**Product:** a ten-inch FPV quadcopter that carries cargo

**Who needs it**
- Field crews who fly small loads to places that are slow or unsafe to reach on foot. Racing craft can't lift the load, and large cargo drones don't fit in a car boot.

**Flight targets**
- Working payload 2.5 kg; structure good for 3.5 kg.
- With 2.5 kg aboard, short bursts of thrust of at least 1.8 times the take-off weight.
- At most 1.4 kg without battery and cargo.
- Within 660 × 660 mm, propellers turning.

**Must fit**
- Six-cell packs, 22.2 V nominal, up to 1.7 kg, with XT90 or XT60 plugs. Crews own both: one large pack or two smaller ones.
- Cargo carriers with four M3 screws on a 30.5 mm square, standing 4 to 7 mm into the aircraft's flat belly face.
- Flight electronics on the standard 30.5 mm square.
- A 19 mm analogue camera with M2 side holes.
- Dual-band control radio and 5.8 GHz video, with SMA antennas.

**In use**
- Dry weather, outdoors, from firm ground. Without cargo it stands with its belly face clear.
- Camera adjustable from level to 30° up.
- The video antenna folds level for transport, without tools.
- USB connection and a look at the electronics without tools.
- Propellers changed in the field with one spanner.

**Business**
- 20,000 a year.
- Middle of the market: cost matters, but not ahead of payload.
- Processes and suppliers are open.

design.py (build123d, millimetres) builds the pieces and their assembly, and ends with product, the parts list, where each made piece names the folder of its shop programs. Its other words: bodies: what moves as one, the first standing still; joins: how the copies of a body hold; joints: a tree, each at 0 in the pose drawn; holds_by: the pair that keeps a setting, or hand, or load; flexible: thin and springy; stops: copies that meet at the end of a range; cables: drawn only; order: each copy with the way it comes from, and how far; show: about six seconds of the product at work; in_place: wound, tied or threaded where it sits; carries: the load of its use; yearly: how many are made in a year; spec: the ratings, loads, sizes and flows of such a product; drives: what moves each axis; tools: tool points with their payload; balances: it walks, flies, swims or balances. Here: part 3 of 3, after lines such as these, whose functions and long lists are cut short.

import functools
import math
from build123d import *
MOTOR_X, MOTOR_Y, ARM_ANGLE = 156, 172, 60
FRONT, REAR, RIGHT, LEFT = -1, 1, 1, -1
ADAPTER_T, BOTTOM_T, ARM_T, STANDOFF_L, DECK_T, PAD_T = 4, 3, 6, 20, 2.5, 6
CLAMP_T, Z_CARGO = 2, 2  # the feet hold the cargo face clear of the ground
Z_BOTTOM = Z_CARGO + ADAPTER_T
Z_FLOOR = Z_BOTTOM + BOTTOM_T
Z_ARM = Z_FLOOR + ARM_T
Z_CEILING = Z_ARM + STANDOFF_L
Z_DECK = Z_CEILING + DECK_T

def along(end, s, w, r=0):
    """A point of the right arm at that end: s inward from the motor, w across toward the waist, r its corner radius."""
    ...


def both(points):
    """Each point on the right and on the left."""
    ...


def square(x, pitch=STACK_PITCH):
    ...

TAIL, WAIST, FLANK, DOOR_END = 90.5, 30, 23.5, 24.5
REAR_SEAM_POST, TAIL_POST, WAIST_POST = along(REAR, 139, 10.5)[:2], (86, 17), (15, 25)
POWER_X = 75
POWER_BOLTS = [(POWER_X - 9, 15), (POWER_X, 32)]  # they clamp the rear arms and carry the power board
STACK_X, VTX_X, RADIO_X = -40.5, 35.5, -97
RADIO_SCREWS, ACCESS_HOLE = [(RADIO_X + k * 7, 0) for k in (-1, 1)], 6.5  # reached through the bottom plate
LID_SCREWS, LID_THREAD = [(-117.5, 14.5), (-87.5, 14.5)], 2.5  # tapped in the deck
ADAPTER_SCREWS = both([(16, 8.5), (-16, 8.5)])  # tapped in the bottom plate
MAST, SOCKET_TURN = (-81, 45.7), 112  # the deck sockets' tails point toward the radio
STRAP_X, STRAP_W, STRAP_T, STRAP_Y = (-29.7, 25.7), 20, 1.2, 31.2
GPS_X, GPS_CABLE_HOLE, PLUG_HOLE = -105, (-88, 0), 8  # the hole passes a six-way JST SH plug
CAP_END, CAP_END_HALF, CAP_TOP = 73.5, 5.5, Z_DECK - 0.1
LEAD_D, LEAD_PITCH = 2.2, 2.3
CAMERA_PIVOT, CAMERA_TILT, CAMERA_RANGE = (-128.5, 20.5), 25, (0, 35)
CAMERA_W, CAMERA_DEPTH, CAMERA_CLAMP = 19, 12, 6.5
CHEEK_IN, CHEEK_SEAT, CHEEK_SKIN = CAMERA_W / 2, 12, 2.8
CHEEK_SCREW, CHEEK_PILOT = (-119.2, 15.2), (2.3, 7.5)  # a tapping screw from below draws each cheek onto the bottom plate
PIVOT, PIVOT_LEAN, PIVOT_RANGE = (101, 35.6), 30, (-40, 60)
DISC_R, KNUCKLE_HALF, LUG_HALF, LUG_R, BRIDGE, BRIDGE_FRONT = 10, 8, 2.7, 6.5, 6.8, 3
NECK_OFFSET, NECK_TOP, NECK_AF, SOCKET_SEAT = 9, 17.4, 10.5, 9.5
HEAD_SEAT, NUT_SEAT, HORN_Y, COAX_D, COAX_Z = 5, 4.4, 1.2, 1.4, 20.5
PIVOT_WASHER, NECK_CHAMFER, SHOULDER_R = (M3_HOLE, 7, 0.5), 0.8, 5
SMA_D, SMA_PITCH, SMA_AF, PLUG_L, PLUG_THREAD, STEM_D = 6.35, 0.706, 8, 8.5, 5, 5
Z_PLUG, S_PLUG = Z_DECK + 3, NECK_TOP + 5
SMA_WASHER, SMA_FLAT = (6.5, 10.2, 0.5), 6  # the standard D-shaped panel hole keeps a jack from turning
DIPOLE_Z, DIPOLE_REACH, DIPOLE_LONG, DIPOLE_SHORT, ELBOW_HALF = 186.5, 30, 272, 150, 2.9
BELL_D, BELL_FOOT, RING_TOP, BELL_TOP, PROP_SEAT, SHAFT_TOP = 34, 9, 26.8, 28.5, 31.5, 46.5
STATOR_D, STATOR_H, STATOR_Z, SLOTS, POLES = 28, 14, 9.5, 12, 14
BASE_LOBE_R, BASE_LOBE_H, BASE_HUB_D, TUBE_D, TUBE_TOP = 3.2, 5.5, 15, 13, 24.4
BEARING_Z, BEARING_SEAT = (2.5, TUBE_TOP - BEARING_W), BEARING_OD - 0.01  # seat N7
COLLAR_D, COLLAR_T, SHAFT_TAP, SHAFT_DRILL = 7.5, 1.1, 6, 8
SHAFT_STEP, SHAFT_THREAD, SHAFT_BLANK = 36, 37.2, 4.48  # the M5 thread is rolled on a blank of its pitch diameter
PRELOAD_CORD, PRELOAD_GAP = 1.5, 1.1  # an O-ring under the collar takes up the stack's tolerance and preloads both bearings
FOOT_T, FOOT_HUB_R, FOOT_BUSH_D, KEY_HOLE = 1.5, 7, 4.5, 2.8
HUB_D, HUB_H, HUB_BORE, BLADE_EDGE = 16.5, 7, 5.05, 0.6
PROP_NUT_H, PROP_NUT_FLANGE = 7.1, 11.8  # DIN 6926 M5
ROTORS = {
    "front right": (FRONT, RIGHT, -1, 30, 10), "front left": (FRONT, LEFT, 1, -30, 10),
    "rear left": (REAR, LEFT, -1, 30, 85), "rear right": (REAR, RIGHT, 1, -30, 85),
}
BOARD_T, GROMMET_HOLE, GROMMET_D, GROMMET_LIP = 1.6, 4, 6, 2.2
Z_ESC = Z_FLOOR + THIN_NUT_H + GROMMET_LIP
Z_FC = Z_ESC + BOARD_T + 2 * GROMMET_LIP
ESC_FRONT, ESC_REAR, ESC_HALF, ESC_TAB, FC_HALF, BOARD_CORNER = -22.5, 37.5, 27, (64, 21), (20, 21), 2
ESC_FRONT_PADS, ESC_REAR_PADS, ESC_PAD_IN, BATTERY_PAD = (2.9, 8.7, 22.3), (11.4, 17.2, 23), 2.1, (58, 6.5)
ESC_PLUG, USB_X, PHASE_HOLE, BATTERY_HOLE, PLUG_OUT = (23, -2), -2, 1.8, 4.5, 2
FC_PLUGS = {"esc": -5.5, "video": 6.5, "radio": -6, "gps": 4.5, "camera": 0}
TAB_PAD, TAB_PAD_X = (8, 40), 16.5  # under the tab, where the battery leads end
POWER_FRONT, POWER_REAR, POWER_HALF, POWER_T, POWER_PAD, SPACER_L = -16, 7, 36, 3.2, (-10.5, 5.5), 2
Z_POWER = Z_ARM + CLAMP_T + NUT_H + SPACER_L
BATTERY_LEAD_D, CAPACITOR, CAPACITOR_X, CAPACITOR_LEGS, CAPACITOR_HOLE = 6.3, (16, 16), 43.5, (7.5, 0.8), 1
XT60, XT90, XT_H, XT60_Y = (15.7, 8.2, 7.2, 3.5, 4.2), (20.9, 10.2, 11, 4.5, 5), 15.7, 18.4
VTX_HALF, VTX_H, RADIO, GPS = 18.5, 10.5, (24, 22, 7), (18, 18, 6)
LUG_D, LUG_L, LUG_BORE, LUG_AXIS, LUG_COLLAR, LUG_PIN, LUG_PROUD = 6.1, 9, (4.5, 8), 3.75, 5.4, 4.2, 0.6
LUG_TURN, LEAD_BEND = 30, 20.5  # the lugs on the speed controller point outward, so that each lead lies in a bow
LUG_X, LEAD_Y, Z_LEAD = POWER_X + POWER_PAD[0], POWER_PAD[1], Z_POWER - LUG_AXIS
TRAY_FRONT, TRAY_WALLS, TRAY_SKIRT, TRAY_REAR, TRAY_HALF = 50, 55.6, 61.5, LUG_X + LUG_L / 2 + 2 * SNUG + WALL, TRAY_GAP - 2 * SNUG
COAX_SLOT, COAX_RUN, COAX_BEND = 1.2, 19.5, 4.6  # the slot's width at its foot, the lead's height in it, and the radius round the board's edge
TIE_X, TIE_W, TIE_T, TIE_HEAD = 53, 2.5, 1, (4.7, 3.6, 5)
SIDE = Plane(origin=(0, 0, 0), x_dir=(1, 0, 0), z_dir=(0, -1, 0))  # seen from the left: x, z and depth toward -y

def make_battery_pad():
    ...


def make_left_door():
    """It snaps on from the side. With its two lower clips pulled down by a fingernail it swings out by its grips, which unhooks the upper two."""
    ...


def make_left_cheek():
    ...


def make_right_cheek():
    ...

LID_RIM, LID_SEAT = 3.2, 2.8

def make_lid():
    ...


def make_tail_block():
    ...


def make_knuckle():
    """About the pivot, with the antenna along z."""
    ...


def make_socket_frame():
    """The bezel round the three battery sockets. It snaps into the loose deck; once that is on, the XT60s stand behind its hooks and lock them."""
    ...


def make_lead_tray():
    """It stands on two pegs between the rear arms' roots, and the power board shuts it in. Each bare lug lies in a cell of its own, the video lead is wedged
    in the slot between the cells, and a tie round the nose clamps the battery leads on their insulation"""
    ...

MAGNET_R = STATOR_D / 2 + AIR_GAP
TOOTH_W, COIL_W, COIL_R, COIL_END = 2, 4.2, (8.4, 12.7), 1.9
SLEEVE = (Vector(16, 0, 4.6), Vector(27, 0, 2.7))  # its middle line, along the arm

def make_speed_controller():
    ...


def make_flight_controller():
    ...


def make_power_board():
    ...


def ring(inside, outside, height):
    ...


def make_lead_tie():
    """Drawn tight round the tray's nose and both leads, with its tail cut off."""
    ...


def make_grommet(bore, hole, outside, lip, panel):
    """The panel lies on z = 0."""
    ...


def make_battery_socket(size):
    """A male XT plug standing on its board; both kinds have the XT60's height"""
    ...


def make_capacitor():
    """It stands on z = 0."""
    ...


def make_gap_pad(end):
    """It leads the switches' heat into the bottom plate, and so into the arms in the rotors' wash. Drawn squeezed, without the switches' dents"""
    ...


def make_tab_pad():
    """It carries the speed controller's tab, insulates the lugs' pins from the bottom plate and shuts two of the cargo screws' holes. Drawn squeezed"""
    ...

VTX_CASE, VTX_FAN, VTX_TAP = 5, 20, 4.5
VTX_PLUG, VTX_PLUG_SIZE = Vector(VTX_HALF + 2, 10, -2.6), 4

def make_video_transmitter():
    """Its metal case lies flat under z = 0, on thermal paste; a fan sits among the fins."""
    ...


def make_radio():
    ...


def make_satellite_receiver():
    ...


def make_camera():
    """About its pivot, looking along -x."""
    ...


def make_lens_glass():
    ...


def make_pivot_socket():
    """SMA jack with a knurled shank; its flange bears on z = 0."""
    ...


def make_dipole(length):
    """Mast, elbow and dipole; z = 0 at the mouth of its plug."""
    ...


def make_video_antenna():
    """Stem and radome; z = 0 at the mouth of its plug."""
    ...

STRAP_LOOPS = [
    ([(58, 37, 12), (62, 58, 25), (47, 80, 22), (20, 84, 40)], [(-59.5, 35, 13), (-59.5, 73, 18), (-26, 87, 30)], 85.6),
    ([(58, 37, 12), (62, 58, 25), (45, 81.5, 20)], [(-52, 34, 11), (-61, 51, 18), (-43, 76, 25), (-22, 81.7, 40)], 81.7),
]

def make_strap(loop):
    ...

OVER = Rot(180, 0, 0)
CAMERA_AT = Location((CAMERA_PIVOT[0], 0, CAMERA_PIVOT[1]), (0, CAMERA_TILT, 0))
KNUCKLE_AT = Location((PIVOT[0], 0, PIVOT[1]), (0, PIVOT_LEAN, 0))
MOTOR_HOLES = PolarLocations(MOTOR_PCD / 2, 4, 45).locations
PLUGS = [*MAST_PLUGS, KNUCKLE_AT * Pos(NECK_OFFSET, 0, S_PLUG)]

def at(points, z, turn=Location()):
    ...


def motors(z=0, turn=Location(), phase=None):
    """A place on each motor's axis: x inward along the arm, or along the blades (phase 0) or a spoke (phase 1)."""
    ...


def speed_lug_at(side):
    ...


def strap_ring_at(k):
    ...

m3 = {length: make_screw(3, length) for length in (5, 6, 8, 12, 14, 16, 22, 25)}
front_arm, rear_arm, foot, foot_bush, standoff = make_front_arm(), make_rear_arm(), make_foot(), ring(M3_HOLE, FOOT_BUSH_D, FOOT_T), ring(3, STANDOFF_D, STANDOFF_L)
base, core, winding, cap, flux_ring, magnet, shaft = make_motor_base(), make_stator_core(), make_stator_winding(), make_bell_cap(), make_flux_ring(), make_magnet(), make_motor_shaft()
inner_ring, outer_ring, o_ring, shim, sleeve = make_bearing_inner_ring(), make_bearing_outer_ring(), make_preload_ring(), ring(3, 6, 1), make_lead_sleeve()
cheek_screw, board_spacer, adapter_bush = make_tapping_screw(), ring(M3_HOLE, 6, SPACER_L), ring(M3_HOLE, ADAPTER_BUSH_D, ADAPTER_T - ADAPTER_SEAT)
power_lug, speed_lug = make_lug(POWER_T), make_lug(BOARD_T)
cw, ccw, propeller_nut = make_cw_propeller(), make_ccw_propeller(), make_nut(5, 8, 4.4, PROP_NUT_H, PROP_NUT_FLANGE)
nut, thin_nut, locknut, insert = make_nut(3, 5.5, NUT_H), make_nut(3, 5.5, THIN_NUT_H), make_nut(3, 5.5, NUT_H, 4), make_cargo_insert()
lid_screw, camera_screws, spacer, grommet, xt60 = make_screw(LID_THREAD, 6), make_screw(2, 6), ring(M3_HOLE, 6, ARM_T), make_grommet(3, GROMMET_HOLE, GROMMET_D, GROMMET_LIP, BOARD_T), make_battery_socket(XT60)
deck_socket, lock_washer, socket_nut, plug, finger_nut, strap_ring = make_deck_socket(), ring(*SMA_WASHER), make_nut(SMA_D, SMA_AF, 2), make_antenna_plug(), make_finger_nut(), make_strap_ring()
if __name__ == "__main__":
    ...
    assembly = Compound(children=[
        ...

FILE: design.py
        Location() * make_left_door(),  # Left door-1
        Location() * make_right_cheek(),  # Right cheek-1
        Location() * make_left_cheek(),  # Left cheek-1
        *[p * cheek_screw for p in at(both([CHEEK_SCREW]), Z_BOTTOM, OVER)],  # Cheek screw
        CAMERA_AT * make_camera(),  # Camera-1
        CAMERA_AT * make_lens_glass(),  # Lens glass-1
        *[CAMERA_AT * Location((0, side * CHEEK_SEAT, z), (-90 * side, 0, 0)) * camera_screws for side in (RIGHT, LEFT) for z in (0, -CAMERA_CLAMP)],  # Camera screw
        Pos(0, 0, Z_DECK) * make_lid(),  # Lid-1
        *[p * lid_screw for p in at(both(LID_SCREWS), Z_DECK + LID_SEAT)],  # Lid screw
        Pos(GPS_X, 0, Z_DECK) * make_satellite_receiver(),  # Satellite receiver-1
        Pos(*GPS_CABLE_HOLE, Z_CEILING) * make_grommet(5, PLUG_HOLE, 11, 1.5, DECK_T),  # Deck grommet-1
        Pos(RADIO_X, 0, Z_ARM + CLAMP_T) * make_radio(),  # Radio-1

        *[p * m3[6] for p in at(RADIO_SCREWS, Z_ARM, OVER) + at(square(VTX_X), Z_DECK)],  # Module screw
        Pos(VTX_X, 0, Z_CEILING) * make_video_transmitter(),  # Video transmitter-1
        *[p * m3[22] for p in at(square(STACK_X), Z_BOTTOM, OVER)],  # Stack screw
        *[p * thin_nut for p in at(square(STACK_X), Z_FLOOR)],  # Stack nut
        *[p * grommet for p in at(square(STACK_X), Z_ESC) + at(square(STACK_X), Z_FC)],  # Grommet
        Pos(STACK_X, 0, Z_ESC) * make_speed_controller(),  # Speed controller-1
        Pos(STACK_X + CAPACITOR_X, 0, Z_ESC + BOARD_T) * make_capacitor(),  # Capacitor-1
        Pos(0, 0, Z_FLOOR) * make_gap_pad(FRONT),  # Front gap pad-1
        Pos(0, 0, Z_FLOOR) * make_gap_pad(REAR),  # Rear gap pad-1
        Pos(TAB_PAD_X, 0, Z_FLOOR) * make_tab_pad(),  # Tab pad-1
        *[speed_lug_at(side) * speed_lug for side in (RIGHT, LEFT)],  # Controller lug
        Pos(STACK_X, 0, Z_FC) * make_flight_controller(),  # Flight controller-1
        *[p * locknut for p in at(square(STACK_X), Z_FC + BOARD_T + GROMMET_LIP) + at(both(POWER_BOLTS), Z_POWER + POWER_T)],  # Board locknut
        *[p * m3[25] for p in at(both(POWER_BOLTS), Z_BOTTOM, OVER)],  # Power board bolt
        *[p * spacer for p in at(both([WAIST_POST]), Z_FLOOR)],  # Spacer
        *[p * board_spacer for p in at(both(POWER_BOLTS), Z_POWER - SPACER_L)],  # Board spacer
        Pos(POWER_X, 0, Z_POWER) * make_power_board(),  # Power board-1
        *[p * power_lug for p in at(both([(LUG_X, LEAD_Y)]), Z_POWER, Rot(0, 180, 0))],  # Power lug
        Location() * make_lead_tray(),  # Lead tray-1
        Pos(TIE_X, 0, 0) * make_lead_tie(),  # Lead tie-1
        Pos(POWER_X, 0, Z_POWER + POWER_T) * make_battery_socket(XT90),  # XT90 socket-1
        *[p * xt60 for p in at(both([(POWER_X, XT60_Y)]), Z_POWER + POWER_T)],  # XT60 socket
        Pos(POWER_X, 0, Z_DECK) * make_socket_frame(),  # Socket frame-1
        Pos(0, 0, Z_DECK) * make_battery_pad(),  # Battery pad-1
        Pos(STRAP_X[0], 0, 0) * make_strap(STRAP_LOOPS[0]),  # Front strap-1
        Pos(STRAP_X[1], 0, 0) * make_strap(STRAP_LOOPS[1]),  # Rear strap-1
        *[strap_ring_at(k) * strap_ring for k in (0, 1)],  # Strap ring
        Location() * make_tail_block(),  # Tail block-1
        KNUCKLE_AT * make_knuckle(),  # Knuckle-1
        KNUCKLE_AT * SIDE.offset(HEAD_SEAT).location * ring(*PIVOT_WASHER),  # Pivot washer-1
        KNUCKLE_AT * SIDE.offset(HEAD_SEAT + PIVOT_WASHER[2]).location * m3[14],  # Pivot screw-1
        KNUCKLE_AT * SIDE.offset(-NUT_SEAT).location * OVER * locknut,  # Pivot nut-1
        KNUCKLE_AT * Pos(NECK_OFFSET, 0, NECK_TOP) * make_pivot_socket(),  # Pivot socket-1
        *[Location((MAST[0], side * MAST[1], Z_CEILING), (0, 0, -side * SOCKET_TURN)) * deck_socket for side in (RIGHT, LEFT)],  # Deck socket
        *[p * lock_washer for p in at(both([MAST]), Z_DECK)],  # Lock washer
        *[p * socket_nut for p in at(both([MAST]), Z_DECK + SMA_WASHER[2])],  # Socket nut
        PLUGS[0] * plug,  # Long dipole plug-1
        PLUGS[1] * plug,  # Short dipole plug-1
        PLUGS[2] * plug,  # Video antenna plug-1
        *[p * finger_nut for p in PLUGS],  # Finger nut
        PLUGS[0] * make_dipole(DIPOLE_LONG),  # Long dipole-1
        PLUGS[1] * make_dipole(DIPOLE_SHORT),  # Short dipole-1
        PLUGS[2] * make_video_antenna(),  # Video antenna-1
        *[p * base for p in motors()],  # Motor base
        *[p * core for p in motors()],  # Stator core
        *[p * winding for p in motors()],  # Stator winding
        *[p * Pos(0, 0, z) * outer_ring for p in motors() for z in BEARING_Z],  # Bearing outer ring
        *[p * Pos(0, 0, z) * inner_ring for p in motors() for z in BEARING_Z],  # Bearing inner ring
        *[p * cap for p in motors(phase=1)],  # Bell cap
        *[p * flux_ring for p in motors(phase=1)],  # Flux ring
        *[p * Rot(0, 0, 360 * k / POLES) * Pos(MAGNET_R, 0, STATOR_Z) * magnet for p in motors(phase=1) for k in range(POLES)],  # Magnet
        *[p * shaft for p in motors()],  # Motor shaft
        *[p * o_ring for p in motors(TUBE_TOP + PRELOAD_GAP / 2)],  # Preload ring
        *[p * shim for p in motors(BEARING_Z[0] - 1)],  # Shaft shim
        *[p * m3[5] for p in motors(BEARING_Z[0] - 1, OVER)],  # Shaft screw
        *[p * sleeve for p in motors()],  # Lead sleeve
        *[p * foot for p in motors(-ARM_T)],  # Foot
        *[p * q * foot_bush for p in motors(-ARM_T - FOOT_T) for q in MOTOR_HOLES],  # Foot bush
        *[p * q * OVER * m3[12] for p in motors(-ARM_T - FOOT_T) for q in MOTOR_HOLES],  # Motor screw
        *[p * cw for p in motors(PROP_SEAT, phase=0)[0::2]],  # Clockwise propeller
        *[p * ccw for p in motors(PROP_SEAT, phase=0)[1::2]],  # Anticlockwise propeller
        *[p * propeller_nut for p in motors(PROP_SEAT + HUB_H, phase=0)],  # Propeller nut
    ])


# ---------------------------------------------------------------- the product

def copies(name, first, last=None):
    return [f"{name}-{k}" for k in range(first, (last or first) + 1)]


def thread(male, d, pitch, start, stop):
    return {"male": male, "d": d, "pitch": pitch, "from": list(start), "to": list(stop)}


def made(folder, material, finish, **more):
    return {"folder": folder, "material": material, "finish": finish, **more}


def bought(name, material, finish, grams, *threads):
    return {"bought": name, "material": material, "finish": finish, "grams": grams, **({"threads": list(threads)} if threads else {})}


def screw(size):
    return {"bought": size, "finish": "blackened steel"}


def locking_screw(size, grade="thread lock"):
    return screw(f"{size} with a {grade} patch")


def put(names, way=(0, 0, 1), travel=40):
    return {"put": [names] if isinstance(names, str) else names, "from": list(way), "travel": travel}


def group(name, first, *steps):
    return {"group": name, "steps": [{"put": [first]}, *steps]}


PLATE, NYLON, BLACK, GREY = "aluminium 7075-T6", "PA6-GF30", "#26282c plastic", "#3a3d44 plastic"
ANODISED, TRAY_NYLON = "black anodised", f"{NYLON} V0"
BELOW, TO_RIGHT, TO_LEFT = (0, 0, -1), (0, 1, 0), (0, -1, 0)
ANTENNA_WAY = (math.sin(math.radians(PIVOT_LEAN)), 0, math.cos(math.radians(PIVOT_LEAN)))
STATOR_NAME = "wound outrunner stator 2814, 12 slots, 880 KV, 25.2 V 40 A"
CAMERA_NAME = "analogue FPV camera 19 mm, 1200 lines, M12 lens, 5 V 0.2 A"
STRAP_NAME = "hook-and-loop battery strap 20 x 450 with a steel loop"
SILICONE_PADS = ["Front gap pad-1", "Rear gap pad-1", "Tab pad-1"]
PROPELLERS = ["Clockwise propeller-1", "Anticlockwise propeller-1", "Clockwise propeller-2", "Anticlockwise propeller-2"]
ANTENNAS = {  # name as sold, jacket, grams without the plug, and the way that it is screwed on from
    "Long dipole": ("dipole antenna on a semi-rigid mast, low band, with SMA plug", "PVC", 14, (0, 0, 1)),
    "Short dipole": ("dipole antenna on a semi-rigid mast, high band, with SMA plug", "PVC", 12, (0, 0, 1)),
    "Video antenna": ("circularly polarised 5.8 GHz antenna on a semi-rigid stem, with SMA plug", "ABS", 14, ANTENNA_WAY),
}


def of_motor(name, n, each=1):
    return copies(name, each * (n - 1) + 1, each * n)


def motor_joins(n):
    return [
        [f"Stator core-{n}", f"Motor base-{n}", "glue"], [f"Motor shaft-{n}", f"Bell cap-{n}", "press"], [f"Flux ring-{n}", f"Bell cap-{n}", "press"],
        *[[c, f"Motor base-{n}", "press"] for c in of_motor("Bearing outer ring", n, 2)],
        *[[c, f"Flux ring-{n}", "glue"] for c in of_motor("Magnet", n, POLES)],
    ]


def motor_steps(n):
    low, high = zip(of_motor("Bearing outer ring", n, 2), of_motor("Bearing inner ring", n, 2))
    return [
        group(f"bell {n}", f"Bell cap-{n}", put(f"Motor shaft-{n}", BELOW), put(f"Flux ring-{n}", BELOW), put(of_motor("Magnet", n, POLES), BELOW, 20), put(f"Preload ring-{n}", BELOW)),
        group(f"motor {n}", f"Motor base-{n}", put(list(low), BELOW, 15), put(list(high), travel=15), put([f"Stator core-{n}", f"Stator winding-{n}"]), put(f"@bell {n}"),
              put(f"Shaft shim-{n}", BELOW, 10), put(f"Shaft screw-{n}", BELOW, 15)),
        put(f"@motor {n}"),
    ]


def cable(d, finish, points, first=None, last=None, bodies=None, ways=()):
    """A cable through points; unless its ways are given, at each it heads from the point before to the one after."""
    points = [Vector(p) for p in points]
    ways = [Vector(way) for way in ways] or [((points[k] - points[max(k - 1, 0)]).normalized() if k else Vector()) + ((points[k + 1] - points[k]).normalized() if k + 1 < len(points) else Vector()) for k in range(len(points))]
    ways[0], ways[-1] = Vector(first or ways[0]), Vector(last or ways[-1])
    return {"d": d, "finish": finish, "through": [[body, [round(v, 2) for v in p], [round(v, 3) for v in w.normalized()]] for body, p, w in zip(bodies or ["frame"] * len(points), points, ways)]}


def motor_lead(end, side, k):
    """Phase k of a motor: out of the winding, through sleeve and cap, to its pad on the speed controller."""
    w, low, pad = (k - 1) * LEAD_PITCH, Z_ARM + LEAD_D / 2 + 0.1, Z_ESC + BOARD_T + LEAD_D / 2 + 0.1
    way = [(*along(end, s, w)[:2], Z_ARM + z) for s, z in ((COIL_R[0] + 1, STATOR_Z - COIL_END - LEAD_D / 2), *[(p.X, p.Z) for p in SLEEVE])]
    way += [(*along(end, s, w)[:2], low + lift) for s, lift in ((40, 0.3), (55, 0), (CAP_END, 0), (130, 0))]
    if end == FRONT:
        bends = [[(-80.5, 34), (-78.5, 17), (-70.5, 5.2)], [(-78, 34), (-76, 19.5), (-69.5, 10.6)], [(-75.5, 39), (-67, 30)]][k]
        way += [(*p, low + 0.2) for p in bends] + [(STACK_X + ESC_FRONT + ESC_PAD_IN + 1, ESC_FRONT_PADS[k], pad + 0.2)]
    else:
        way += [(*along(end, 143, w + 1.8)[:2], low), (*along(end, 159, w + 8.7)[:2], low), (61 - 0.8 * w, 21.9 + 0.6 * w, low), (49, 17.6 + w, low - 0.8), (34, 17.6 + w, low - 1.6), (23, 17.6 + w, low - 0.4), (12, 17.2 + w, low), (STACK_X + ESC_REAR - ESC_PAD_IN - 1, ESC_REAR_PADS[k], pad)]
    return cable(LEAD_D, "black rubber", [(x, side * y, z) for x, y, z in way])


def battery_lead(side, finish):
    """From lug to lug: straight through the tie, then a bow of two arcs, which lets the speed controller float on its grommets."""
    x, y, z = (speed_lug_at(RIGHT) * Pos(LUG_L / 2, 0, LUG_AXIS)).position
    r, out = LEAD_BEND, math.radians(LUG_TURN)
    back = math.acos((1 + math.cos(out) - (y - LEAD_Y) / r) / 2)
    crest, end = x + r * math.sin(out), x + r * (math.sin(out) + 2 * math.sin(back))
    way = [(crest + r * math.sin(a), y + r * (math.cos(a) - math.cos(out))) for a in (-out, 0, back)] + [(end, LEAD_Y), (LUG_X - LUG_L / 2, LEAD_Y)]
    points = [(a, side * b, max(z + (Z_LEAD - z) * k / 3, Z_LEAD)) for k, (a, b) in enumerate(way)]
    return cable(BATTERY_LEAD_D, finish, points, ways=[(math.cos(a), side * math.sin(a), 0) for a in (out, 0, -back, 0, 0)])


def radio_coax(side):
    """One turn of slack lets the deck be set down beside the body with the lead plugged in."""
    tail = Location((MAST[0], side * MAST[1], Z_CEILING - 5.5), (0, 0, -side * SOCKET_TURN))
    turn = service_loop(RADIO_X + 2.5, 27, 8.5, 0, 29.5, 26.5, -1)
    bow = [(3, 18.3, 26.3), (-4, 17.7, 26.2), (-8, 15.5, 26.1), (-8.9, 11.8, 26), (-6, 8.1, 25.9), (-1.5, 7, 25.9), (4.5, 7, Z_ARM + CLAMP_T + RADIO[2] + 1.8)]
    return cable(1.2, "black plastic", [(tail * Pos(7, 0, 0)).position, (tail * Pos(11, 0, 0)).position, *[(x, side * y, z) for x, y, z in turn], *[(RADIO_X + x, side * y, z) for x, y, z in bow]], last=(1, 0, 0))


def video_coax():
    """The slack for folding hangs in a bow under the pivot. The tray's slot grips the lead, so none of that is fed forward; from there it goes up round the
    power board's edge and makes one turn behind the transmitter, which lets the deck lift. It stays 8 mm behind the fan."""
    on_knuckle = [(KNUCKLE_AT * Pos(NECK_OFFSET, 0, s)).position for s in (SOCKET_SEAT + 0.5, BRIDGE - 2)]
    edge, plug = POWER_X + POWER_FRONT + 0.5, Vector(VTX_X, 0, Z_CEILING) + VTX_PLUG
    bow = [(PIVOT[0] + 6.8, 24), (PIVOT[0] + 4.2, 17.8), (PIVOT[0] - 1.2, 16.2), (PIVOT[0] - 5.8, 18.4), (TAIL, COAX_Z), (TAIL - 5, COAX_Z - 0.4), (TAIL - 10, COAX_RUN), (TRAY_REAR, COAX_RUN), (edge + 3.5, COAX_RUN)]
    rise = [(edge - COAX_BEND * math.sin(k * math.pi / 4), COAX_RUN + COAX_BEND * (1 - math.cos(k * math.pi / 4))) for k in range(5)]
    turn = [(edge + 4.4, -1.5, 29.2), (edge + 6.8, -5.8, 29.8), (edge + 5.1, -10.2, 30.6), (edge + 0.8, -11.6, 31.3), (plug.X + 0.9, -8.8, 32), (plug.X, -4, plug.Z), (plug.X, plug.Y - VTX_PLUG_SIZE / 2, plug.Z)]
    way = [*[(x, 0, z) for x, z in [*bow, *rise]], *turn]
    return cable(COAX_D, "black plastic", [*on_knuckle, *way], bodies=["antenna"] * 2 + ["frame"] * len(way))


def harness():
    """Both plugs go in from the rear, one above the other, and the wires turn between them."""
    x, low, (y0, y1) = STACK_X + ESC_PLUG[0] + 2.6 + PLUG_OUT, Z_ESC + BOARD_T + 1.6, (ESC_PLUG[1], FC_PLUGS["esc"])
    r = (Z_PLUGS - low) / 2
    turn = [(x + 1 + r * math.sin(k * math.pi / 4), y0 + (y1 - y0) * k / 6, low + r - r * math.cos(k * math.pi / 4)) for k in range(5)]
    return cable(0.8, "white plastic", [(x - PLUG_OUT, y0, low), *turn, (FC_REAR + PLUG_OUT, y1, Z_PLUGS), (FC_REAR, y1, Z_PLUGS)], (1, 0, 0), (-1, 0, 0))


def service_loop(x, y, r, start, z0, z1, sense=1):
    """One turn, anticlockwise from that angle, which lets the deck lift far enough to pull the plug."""
    return [(x + r * math.cos(math.radians(start + 90 * sense * k)), y + r * math.sin(math.radians(start + 90 * sense * k)), z0 + (z1 - z0) * k / 4) for k in range(5)]


Z_PLUGS, FC_FRONT, FC_REAR = Z_FC + BOARD_T + 1.6, STACK_X - FC_HALF[0], STACK_X + FC_HALF[0]
CAMERA_PLUG = (CAMERA_AT * Pos(CAMERA_DEPTH / 2 + 1.5, 0, 4)).position

# Battery rail: 6 cells, 22.2 V (25.2 V full), 68 A at the rotors' rated torque and 140 A with all four at their peak, from the XT90 or both XT60 through the power board and two 8 AWG leads, with a lug at each end, to the speed controller.
# Boards and leads bear the 140 A. The sockets bear it for a second only: four shunts in the return give the current to all five processors, which hold it to the XT90's 90 A after that, and count the charge used.
# The pack is not part of the aircraft; two packs must be charged alike. A suppressor clamps the rail. As is usual where a blown fuse means a fall, the motors' rail has none.
# Each motor: its own three-phase bridge on the speed controller, three 18 AWG leads, 23 A rated (17 A from the battery) and 39 A peak (35 A); back-EMF stands for an encoder and the bridge for a brake.
# 10 V, 0.3 A and 3.3 V, 0.1 A: two converters on the speed controller, for its gate drivers and for its processors.
# Nine-way harness to the flight controller: battery rail through a 3 A fuse and ground, each on two contacts, four throttle signals that also bring the speeds back, and the current.
# 9 V, 2 A from the flight controller: video transmitter with its fan. 5 V, 1 A: camera, radio and satellite receiver, by leads of three, four and six ways. 3.3 V: processor, gyro, barometer.
# Coaxial leads: radio to both deck sockets, video transmitter to the pivot socket. There is no stop button: the radio disarms, or the battery is unplugged.
# A lead of several thin wires is drawn as one of them, without its plugs
CABLES = [
    *[motor_lead(end, side, k) for end, side, *_ in ROTORS.values() for k in range(3)],
    battery_lead(RIGHT, "red rubber"), battery_lead(LEFT, "black rubber"), radio_coax(RIGHT), radio_coax(LEFT), video_coax(), harness(),
    cable(1, "yellow plastic", [(FC_REAR, FC_PLUGS["video"], Z_PLUGS), (-12, 9.5, 22), *service_loop(-1, 17, 7, -90, 22.5, 31.5), (VTX_X - VTX_HALF - 1.5, 10, Z_CEILING - 3)], (1, 0, 0), (1, 0, 0)),
    cable(1, "white plastic", [(FC_FRONT, FC_PLUGS["radio"], Z_PLUGS), (RADIO_X + RADIO[0] / 2 + 1.5, FC_PLUGS["radio"], Z_ARM + CLAMP_T + 4.5)], (-1, 0, 0), (-1, 0, 0)),
    cable(1, "white plastic", [(FC_FRONT, FC_PLUGS["gps"], Z_PLUGS), *service_loop(-72, 0.5, 5.5, 90, 23, 28), (-82, 2.5, 29), (GPS_CABLE_HOLE[0] + 1.5, 0, 33.5), (GPS_CABLE_HOLE[0] - 0.2, 0, 38), (GPS_CABLE_HOLE[0] - 3, 0, 40.4),
                               (GPS_X + GPS[0] / 2 + 1, 0, Z_DECK + 3.4)], (-1, 0, 0), (-1, 0, 0)),
    cable(1, "yellow plastic", [(STACK_X + FC_PLUGS["camera"], FC_HALF[1], Z_PLUGS), (STACK_X - 5, 26, 23), (-58, 24.5, 27), (-75, 15, 30), (-100, 4, 30.5), (-110, 0.5, 26.5), (-115, 0, 21), CAMERA_PLUG], (0, 1, 0),
          (CAMERA_AT * Pos(-1, 0, 0)).position - CAMERA_AT.position, ["frame"] * 7 + ["camera"]),
]

product = {
    "name": "10-inch FPV quadcopter",
    "yearly": 20000,
    "pieces": {
        "Bottom plate": made("bottom_plate", PLATE, ANODISED, threads=[thread(False, 3, 0.5, (*p, 0), (*p, BOTTOM_T)) for p in ADAPTER_SCREWS]),
        "Deck": made("deck", PLATE, ANODISED, threads=[thread(False, LID_THREAD, 0.45, (*p, 0), (*p, DECK_T)) for p in both(LID_SCREWS)]),
        "Front arm": made("front_arm", PLATE, ANODISED), "Rear arm": made("rear_arm", PLATE, ANODISED),
        "Front clamp plate": made("front_clamp_plate", PLATE, ANODISED), "Rear clamp plate": made("rear_clamp_plate", PLATE, ANODISED),
        **{f"{side} {name}": made(f"{side} {name}".lower().replace(" ", "_"), NYLON, BLACK) for side in ("Right", "Left") for name in ("front cover", "rear cover", "flank cover", "door", "cheek")},
        "Lid": made("lid", "PC-ABS", BLACK), "Tail block": made("tail_block", NYLON, BLACK), "Knuckle": made("knuckle", NYLON, BLACK),
        "Socket frame": made("socket_frame", "PA6", BLACK), "Finger nut": made("finger_nut", "PA6", BLACK), "Cargo adapter": made("cargo_adapter", NYLON, BLACK),
        "Lead tray": made("lead_tray", TRAY_NYLON, BLACK), "Foot": made("foot", "TPU", BLACK), "Battery pad": made("battery_pad", "foam", "#2e3034 foam"),
        "Clockwise propeller": made("cw_propeller", NYLON, GREY), "Anticlockwise propeller": made("ccw_propeller", NYLON, GREY),
        "Motor base": made("motor_base", "aluminium 6061-T6", ANODISED, threads=[thread(False, 3, 0.5, p.position, p.position + Vector(0, 0, BASE_LOBE_H)) for p in MOTOR_HOLES]),
        "Bell cap": made("bell_cap", "aluminium 7075-T6", ANODISED), "Flux ring": made("flux_ring", "structural steel S355", "blackened steel"),
        "Motor shaft": made("motor_shaft", "stainless steel 420", "stainless steel", threads=[thread(True, 5, 0.8, (0, 0, SHAFT_THREAD), (0, 0, SHAFT_TOP)), thread(False, 3, 0.5, (0, 0, BEARING_Z[0]), (0, 0, BEARING_Z[0] + SHAFT_TAP))]),
        "Speed controller": made("speed_controller", "FR4", "black"), "Flight controller": made("flight_controller", "FR4", "black"), "Power board": made("power_board", "FR4", "black"),
        "Stator core": bought(STATOR_NAME, "electrical steel", "green paint", 26), "Stator winding": bought(STATOR_NAME, "copper", "copper", 15),
        "Magnet": bought("neodymium block magnet N52SH 14 x 5 x 1.5", "neodymium", "nickel", 0.79),
        "Bearing outer ring": {"bought": "BEARING 685"}, "Bearing inner ring": {"bought": "BEARING 685"},
        "Preload ring": {"bought": "ORING 5x1.5"},
        "Shaft shim": bought("shim ring 3 x 6 x 1, steel, DIN 988", "steel", "steel", 0.17),  # it seats on the shaft's end and only retains the bell
        "Shaft screw": locking_screw("ISO7380 M3x5"), "Motor screw": locking_screw("ISO7380 M3x12"),
        "Foot bush": bought("steel spacer bush 3.2 x 4.5 x 1.5", "steel", "zinc steel", 0.1), "Adapter bush": bought("steel spacer bush 3.2 x 4.5 x 2", "steel", "zinc steel", 0.12),
        "Lead sleeve": bought("heat-shrink sleeve 6.4 x 11 on the motor leads", "rubber", "black rubber", 0.15),
        "Propeller nut": bought("flanged nylon-insert locknut M5, DIN 6926", "steel", "blackened steel", 2.1, thread(False, 5, 0.8, (0, 0, 0), (0, 0, PROP_NUT_H))),
        "Clamp locknut": {"bought": "ISO10511 M3"}, "Clamp nut": {"bought": "ISO4032 M3"}, "Stack nut": {"bought": "ISO4035 M3"},  # the board locknuts jam the last two
        "Standoff": bought("aluminium round spacer M3 x 20, threaded, outside 5", "aluminium", ANODISED, 0.75, thread(False, 3, 0.5, (0, 0, 0), (0, 0, STANDOFF_L))),
        "Spacer": bought("aluminium round spacer M3 x 6, plain, outside 6", "aluminium", ANODISED, 0.3), "Board spacer": bought("aluminium round spacer M3 x 2, plain, outside 6", "aluminium", ANODISED, 0.11),
        "Clamp bolt": screw("ISO7380 M3x16"), "Shoulder bolt": locking_screw("ISO7380 M3x12"), "Frame bolt": locking_screw("ISO7380 M3x16"),
        "Deck screw": locking_screw("ISO7380 M3x8", "low-strength thread lock"),  # it lets go before the bolt in its standoff's other end
        "Cheek screw": screw("TAPPING 2.9x9.5"), "Adapter screw": locking_screw("ISO7380 M3x5"), "Module screw": locking_screw("ISO7380 M3x6"),
        "Lid screw": locking_screw("ISO7380 M2.5x6", "nylon"), "Camera screw": locking_screw("ISO4762 M2x6", "nylon"),  # dry, DIN 267-28: they touch PC-ABS and ABS
        "Stack screw": locking_screw("ISO7380 M3x22"), "Power board bolt": locking_screw("ISO7380 M3x25"), "Pivot screw": screw("ISO7380 M3x14"),
        "Board locknut": {"bought": "ISO10511 M3"}, "Pivot nut": screw("ISO10511 M3"), "Pivot washer": screw("ISO7089 M3"),
        "Cargo insert": bought("knurled brass heat-set insert M3 x 4 with a head", "brass", "brass", 0.25, thread(False, 3, 0.5, (0, 0, 0), (0, 0, ADAPTER_T))),
        "Grommet": bought("silicone damping grommet M3 for a 4 mm board hole", "silicone", "blue rubber", 0.1),
        "Deck grommet": bought("rubber grommet for an 8 mm hole, 8 x 5, 2.5 mm panel", "rubber", "black rubber", 0.35),
        **{name: bought("self-adhesive silicone thermal gap pad 4 mm, 3 W/m K, cut to size", "silicone", "grey rubber", grams) for name, grams in (("Front gap pad", 6), ("Rear gap pad", 6.5), ("Tab pad", 3))},
        **{name: bought(f"right-angled board-in crimp lug for 8 AWG, tinned copper, for a {board} mm board", "copper", "tin", grams) for name, board, grams in (("Power lug", POWER_T, 1.9), ("Controller lug", BOARD_T, 1.7))},
        "Lead tie": {**bought("cable tie 2.5 x 100, nylon, 80 N", "pa66", "black plastic", 0.3), "flexible": True},
        "Camera": bought(CAMERA_NAME, "ABS", BLACK, 8, *[thread(False, 2, 0.4, (0, side * CHEEK_IN, z), (0, side * (CHEEK_IN - 4.5), z)) for side in (RIGHT, LEFT) for z in (0, -CAMERA_CLAMP)]),
        "Lens glass": bought(CAMERA_NAME, "glass", "clear", 0.5),
        "Satellite receiver": bought("satellite receiver module with compass 18 x 18, 5 V 0.05 A", "ceramic", "#b8a58a plastic", 6),
        "Radio": bought("dual-band control receiver module, 5 V 0.2 A", "aluminium", "aluminium", 8, *[thread(False, 3, 0.5, (x - RADIO_X, y, 0), (x - RADIO_X, y, 5)) for x, y in RADIO_SCREWS]),
        "Video transmitter": bought("video transmitter module 5.8 GHz with heat sink and fan, 9 V 2 A", "aluminium", ANODISED, 27, *[thread(False, 3, 0.5, (*p, 0), (*p, -VTX_TAP)) for p in square(0)]),
        "Capacitor": bought("electrolytic capacitor 1000 uF 35 V, low ESR, 16 x 16", "aluminium", "black plastic", 5),
        "XT90 socket": bought("XT90 male battery connector for boards, 90 A", "PA6", "#f0a030 plastic", 7.5),
        "XT60 socket": bought("XT60 male battery connector for boards, 60 A", "PA6", "#f0a030 plastic", 3.6),
        "Front strap": bought(STRAP_NAME, "fabric", "#1c1c1f fabric", 9), "Rear strap": bought(STRAP_NAME, "fabric", "#1c1c1f fabric", 9),
        "Strap ring": bought(STRAP_NAME, "steel", "chrome", 1),
        "Deck socket": bought("SMA bulkhead jack, angled, for thin coaxial cable", "brass", "gold", 3.5, thread(True, SMA_D, SMA_PITCH, (0, 0, 1), (0, 0, Z_PLUG + PLUG_THREAD - Z_CEILING))),
        "Pivot socket": bought("SMA jack with knurled shank, for thin coaxial cable", "brass", "gold", 3, thread(True, SMA_D, SMA_PITCH, (0, 0, 2), (0, 0, S_PLUG + PLUG_THREAD - NECK_TOP))),
        "Lock washer": bought("toothed lock washer for an SMA panel jack", "phosphor bronze", "gold", 0.2),  # drawn flat
        "Socket nut": bought("SMA panel nut 1/4-36", "brass", "gold", 0.4, thread(False, SMA_D, SMA_PITCH, (0, 0, 0), (0, 0, 2))),
        **{name: bought(sold_as, jacket, BLACK, grams) for name, (sold_as, jacket, grams, _) in ANTENNAS.items()},
        **{f"{name} plug": bought(sold_as, "brass", "gold", 3.5, thread(False, SMA_D, SMA_PITCH, (0, 0, 0), (0, 0, PLUG_THREAD))) for name, (sold_as, *_) in ANTENNAS.items()},
    },
    "bodies": {
        "frame": ["Bottom plate-1"],
        **{f"{name} rotor": [f"Bell cap-{n}", f"Flux ring-{n}", f"Motor shaft-{n}", f"Preload ring-{n}", f"Shaft shim-{n}", f"Shaft screw-{n}", PROPELLERS[n - 1], f"Propeller nut-{n}",
                             *of_motor("Bearing inner ring", n, 2), *of_motor("Magnet", n, POLES)] for n, name in enumerate(ROTORS, 1)},
        "camera": ["Camera-1", "Lens glass-1", *copies("Camera screw", 1, 4)],
        "antenna": ["Knuckle-1", "Pivot screw-1", "Pivot washer-1", "Pivot nut-1", "Pivot socket-1", "Video antenna plug-1", "Finger nut-3", "Video antenna-1"],
    },
    "joins": [
        *[join for n in range(1, 5) for join in motor_joins(n)],
        *[[c, "Cargo adapter-1", "press"] for c in copies("Cargo insert", 1, 4)], ["Pivot socket-1", "Knuckle-1", "press"],  # set hot, so that the nylon flows into the knurl
        ["Battery pad-1", "Deck-1", "glue"], ["Satellite receiver-1", "Deck-1", "glue"],  # both on double-sided tape
        ["Lens glass-1", "Camera-1", "glue"],  # held in its barrel as the camera is sold
        ["Socket frame-1", "Deck-1", "snap"], ["Lead tie-1", "Lead tray-1", "tie"], *[[c, "Speed controller-1", "solder"] for c in ("Capacitor-1", *copies("Controller lug", 1, 2))],
        *[[c, "Bottom plate-1", "glue"] for c in SILICONE_PADS], *[[f"{side} door-1", plate, "snap"] for side in ("Right", "Left") for plate in ("Bottom plate-1", "Deck-1")],
        *[[c, "Power board-1", "solder"] for c in ("XT90 socket-1", *copies("XT60 socket", 1, 2), *copies("Power lug", 1, 2))],
        *[[f"Finger nut-{n}", f"{antenna} plug-1", "press"] for n, antenna in enumerate(ANTENNAS, 1)],
    ],
    "joints": [
        *[{"name": name, "type": "hinge", "on": "frame", "moves": f"{name} rotor", "at": [end * MOTOR_X, side * MOTOR_Y, Z_ARM + STATOR_Z], "axis": [0, 0, sense]} for name, (end, side, sense, *_) in ROTORS.items()],
        {"name": "antenna fold", "type": "hinge", "on": "frame", "moves": "antenna", "at": [PIVOT[0], 0, PIVOT[1]], "axis": [0, 1, 0], "range": list(PIVOT_RANGE), "holds_by": ["Knuckle-1", "Tail block-1"]},
        {"name": "camera tilt", "type": "hinge", "on": "frame", "moves": "camera", "at": [CAMERA_PIVOT[0], 0, CAMERA_PIVOT[1]], "axis": [0, 1, 0],
         "range": [tilt - CAMERA_TILT for tilt in CAMERA_RANGE], "holds_by": ["Camera-1", "Left cheek-1"]},
    ],
    "stops": [
        *[{"joint": "antenna fold", "at": end, "between": ["Knuckle-1", "Tail block-1"]} for end in PIVOT_RANGE],
        *[{"joint": "camera tilt", "at": tilt - CAMERA_TILT, "between": ["Camera screw-4", "Left cheek-1"]} for tilt in CAMERA_RANGE],
    ],
    # 880 rpm/V is 0.011 N m/A: 23 A rated, 39 A peak. The propeller takes that peak at 14,500 rpm, where it lifts 29 N
    "drives": [{"joint": name, "by": [f"Stator core-{n}", f"Flux ring-{n}"], "rated": 0.25, "peak": 0.42, "speed": 87000} for n, name in enumerate(ROTORS, 1)],
    "tools": [{"on": "Cargo adapter-1", "at": [0, 0, Z_CARGO], "payload_kg": 3.5}],  # the most that it is built for; its working load is 2.5 kg
    "carries": [{"on": ["Cargo adapter-1"], "newtons": 35}, {"on": ["Battery pad-1"], "newtons": 17}],  # the cargo, and a pack of 24 cells
    "balances": True,
    "cables": CABLES,
    "order": [
        {"put": ["Bottom plate-1"]}, put([*copies("Front arm", 1, 2), *copies("Rear arm", 1, 2)]),
        group("front clamp", "Front clamp plate-1", put("Radio-1"), put(copies("Module screw", 1, 2), BELOW)), put("@front clamp"),
        put("Rear clamp plate-1"), put([*copies("Clamp bolt", 1, 4), *copies("Power board bolt", 1, 4), *copies("Stack screw", 1, 4)], BELOW),
        put([*copies("Clamp locknut", 1, 4), *copies("Clamp nut", 1, 4), *copies("Stack nut", 1, 4)]),
        put(copies("Spacer", 1, 2)), put(copies("Standoff", 1, 18)), put([*copies("Shoulder bolt", 1, 4), *copies("Frame bolt", 1, 14)], BELOW),
        group("adapter", "Cargo adapter-1", put(copies("Cargo insert", 1, 4), travel=10)), put("@adapter", BELOW), put(copies("Adapter bush", 1, 4), BELOW), put(copies("Adapter screw", 1, 4), BELOW),
        put(copies("Lead sleeve", 1, 4)),  # each comes with its motor, shrunk on the leads
        *[step for n in range(1, 5) for step in motor_steps(n)], put(copies("Foot", 1, 4), BELOW), put(copies("Foot bush", 1, 16), BELOW), put(copies("Motor screw", 1, 16), BELOW),
        put([*copies("Board spacer", 1, 4), *SILICONE_PADS, "Lead tray-1"]),
        group("knuckle", "Knuckle-1", put("Pivot socket-1", ANTENNA_WAY), put("Pivot nut-1", TO_RIGHT)),

        group("tail", "Tail block-1", put("@knuckle", ANTENNA_WAY), put("Pivot washer-1", TO_LEFT), put("Pivot screw-1", TO_LEFT)), put("@tail"),  # its lead is now pressed into the tray's slot
        group("power", "Power board-1", put("XT90 socket-1"), put(copies("XT60 socket", 1, 2)), put(copies("Power lug", 1, 2), BELOW)),
        group("speed", "Speed controller-1", put(copies("Grommet", 1, 4), travel=10), put(["Capacitor-1", *copies("Controller lug", 1, 2)])),
        put(["@power", "@speed"]),  # the battery leads are soldered into both boards and inspected on the bench, and the two go in together; the motor leads are then soldered to their pads
        {"put": ["Lead tie-1"], "in_place": "tied"},
        group("flight", "Flight controller-1", put(copies("Grommet", 5, 8), travel=10)), put("@flight"), put(copies("Board locknut", 1, 8)),
        put(["Right flank cover-1", "Left flank cover-1", "Right front cover-1", "Left front cover-1"]), put(["Right rear cover-1", "Left rear cover-1"]),
        {"group": "nose", "steps": [{"put": ["Camera-1", "Lens glass-1"]}, put("Right cheek-1", TO_RIGHT), put("Left cheek-1", TO_LEFT), put(copies("Camera screw", 1, 2), TO_RIGHT), put(copies("Camera screw", 3, 4), TO_LEFT)]},
        put("@nose"), put(copies("Cheek screw", 1, 2), BELOW),
        group("deck", "Deck-1", put("Socket frame-1"), put([*copies("Deck socket", 1, 2), "Video transmitter-1"], BELOW),
              put([*copies("Lock washer", 1, 2), *copies("Module screw", 3, 6), "Deck grommet-1", "Satellite receiver-1"]), put([*copies("Socket nut", 1, 2), "Lid-1", "Battery pad-1"]), put(copies("Lid screw", 1, 4))),
        put("@deck"), put(copies("Deck screw", 1, 18)), put("Right door-1", TO_RIGHT, 15), put("Left door-1", TO_LEFT, 15),
        {"put": ["Front strap-1", "Strap ring-1"], "in_place": "threaded"}, {"put": ["Rear strap-1", "Strap ring-2"], "in_place": "threaded"},
        *[step for n, (antenna, (*_, way)) in enumerate(ANTENNAS.items(), 1) for step in (
            {"group": f"antenna {n}", "steps": [{"put": [f"{antenna}-1", f"{antenna} plug-1"]}, put(f"Finger nut-{n}", [-v for v in way])]}, put(f"@antenna {n}", way))],
        put(PROPELLERS), put(copies("Propeller nut", 1, 4)),
    ],
    "show": [
        {"move": {"antenna fold": PIVOT_RANGE[1], "camera tilt": -CAMERA_TILT}, "seconds": 1}, {"move": {"antenna fold": 0, "camera tilt": 0}, "seconds": 1},
        {"move": {name: 360 for name in ROTORS}, "seconds": 1}, {"move": {name: 3600 for name in ROTORS}, "seconds": 3, "steady": True},
    ],
    "spec": {
        "grams": 1150,
        "volts": 22.2, "watts": 1500,
        "loads": [{"on": "XT90 socket-1", "newtons": 100, "way": list(BELOW)}],  # the battery's plug is pushed home
    },
}
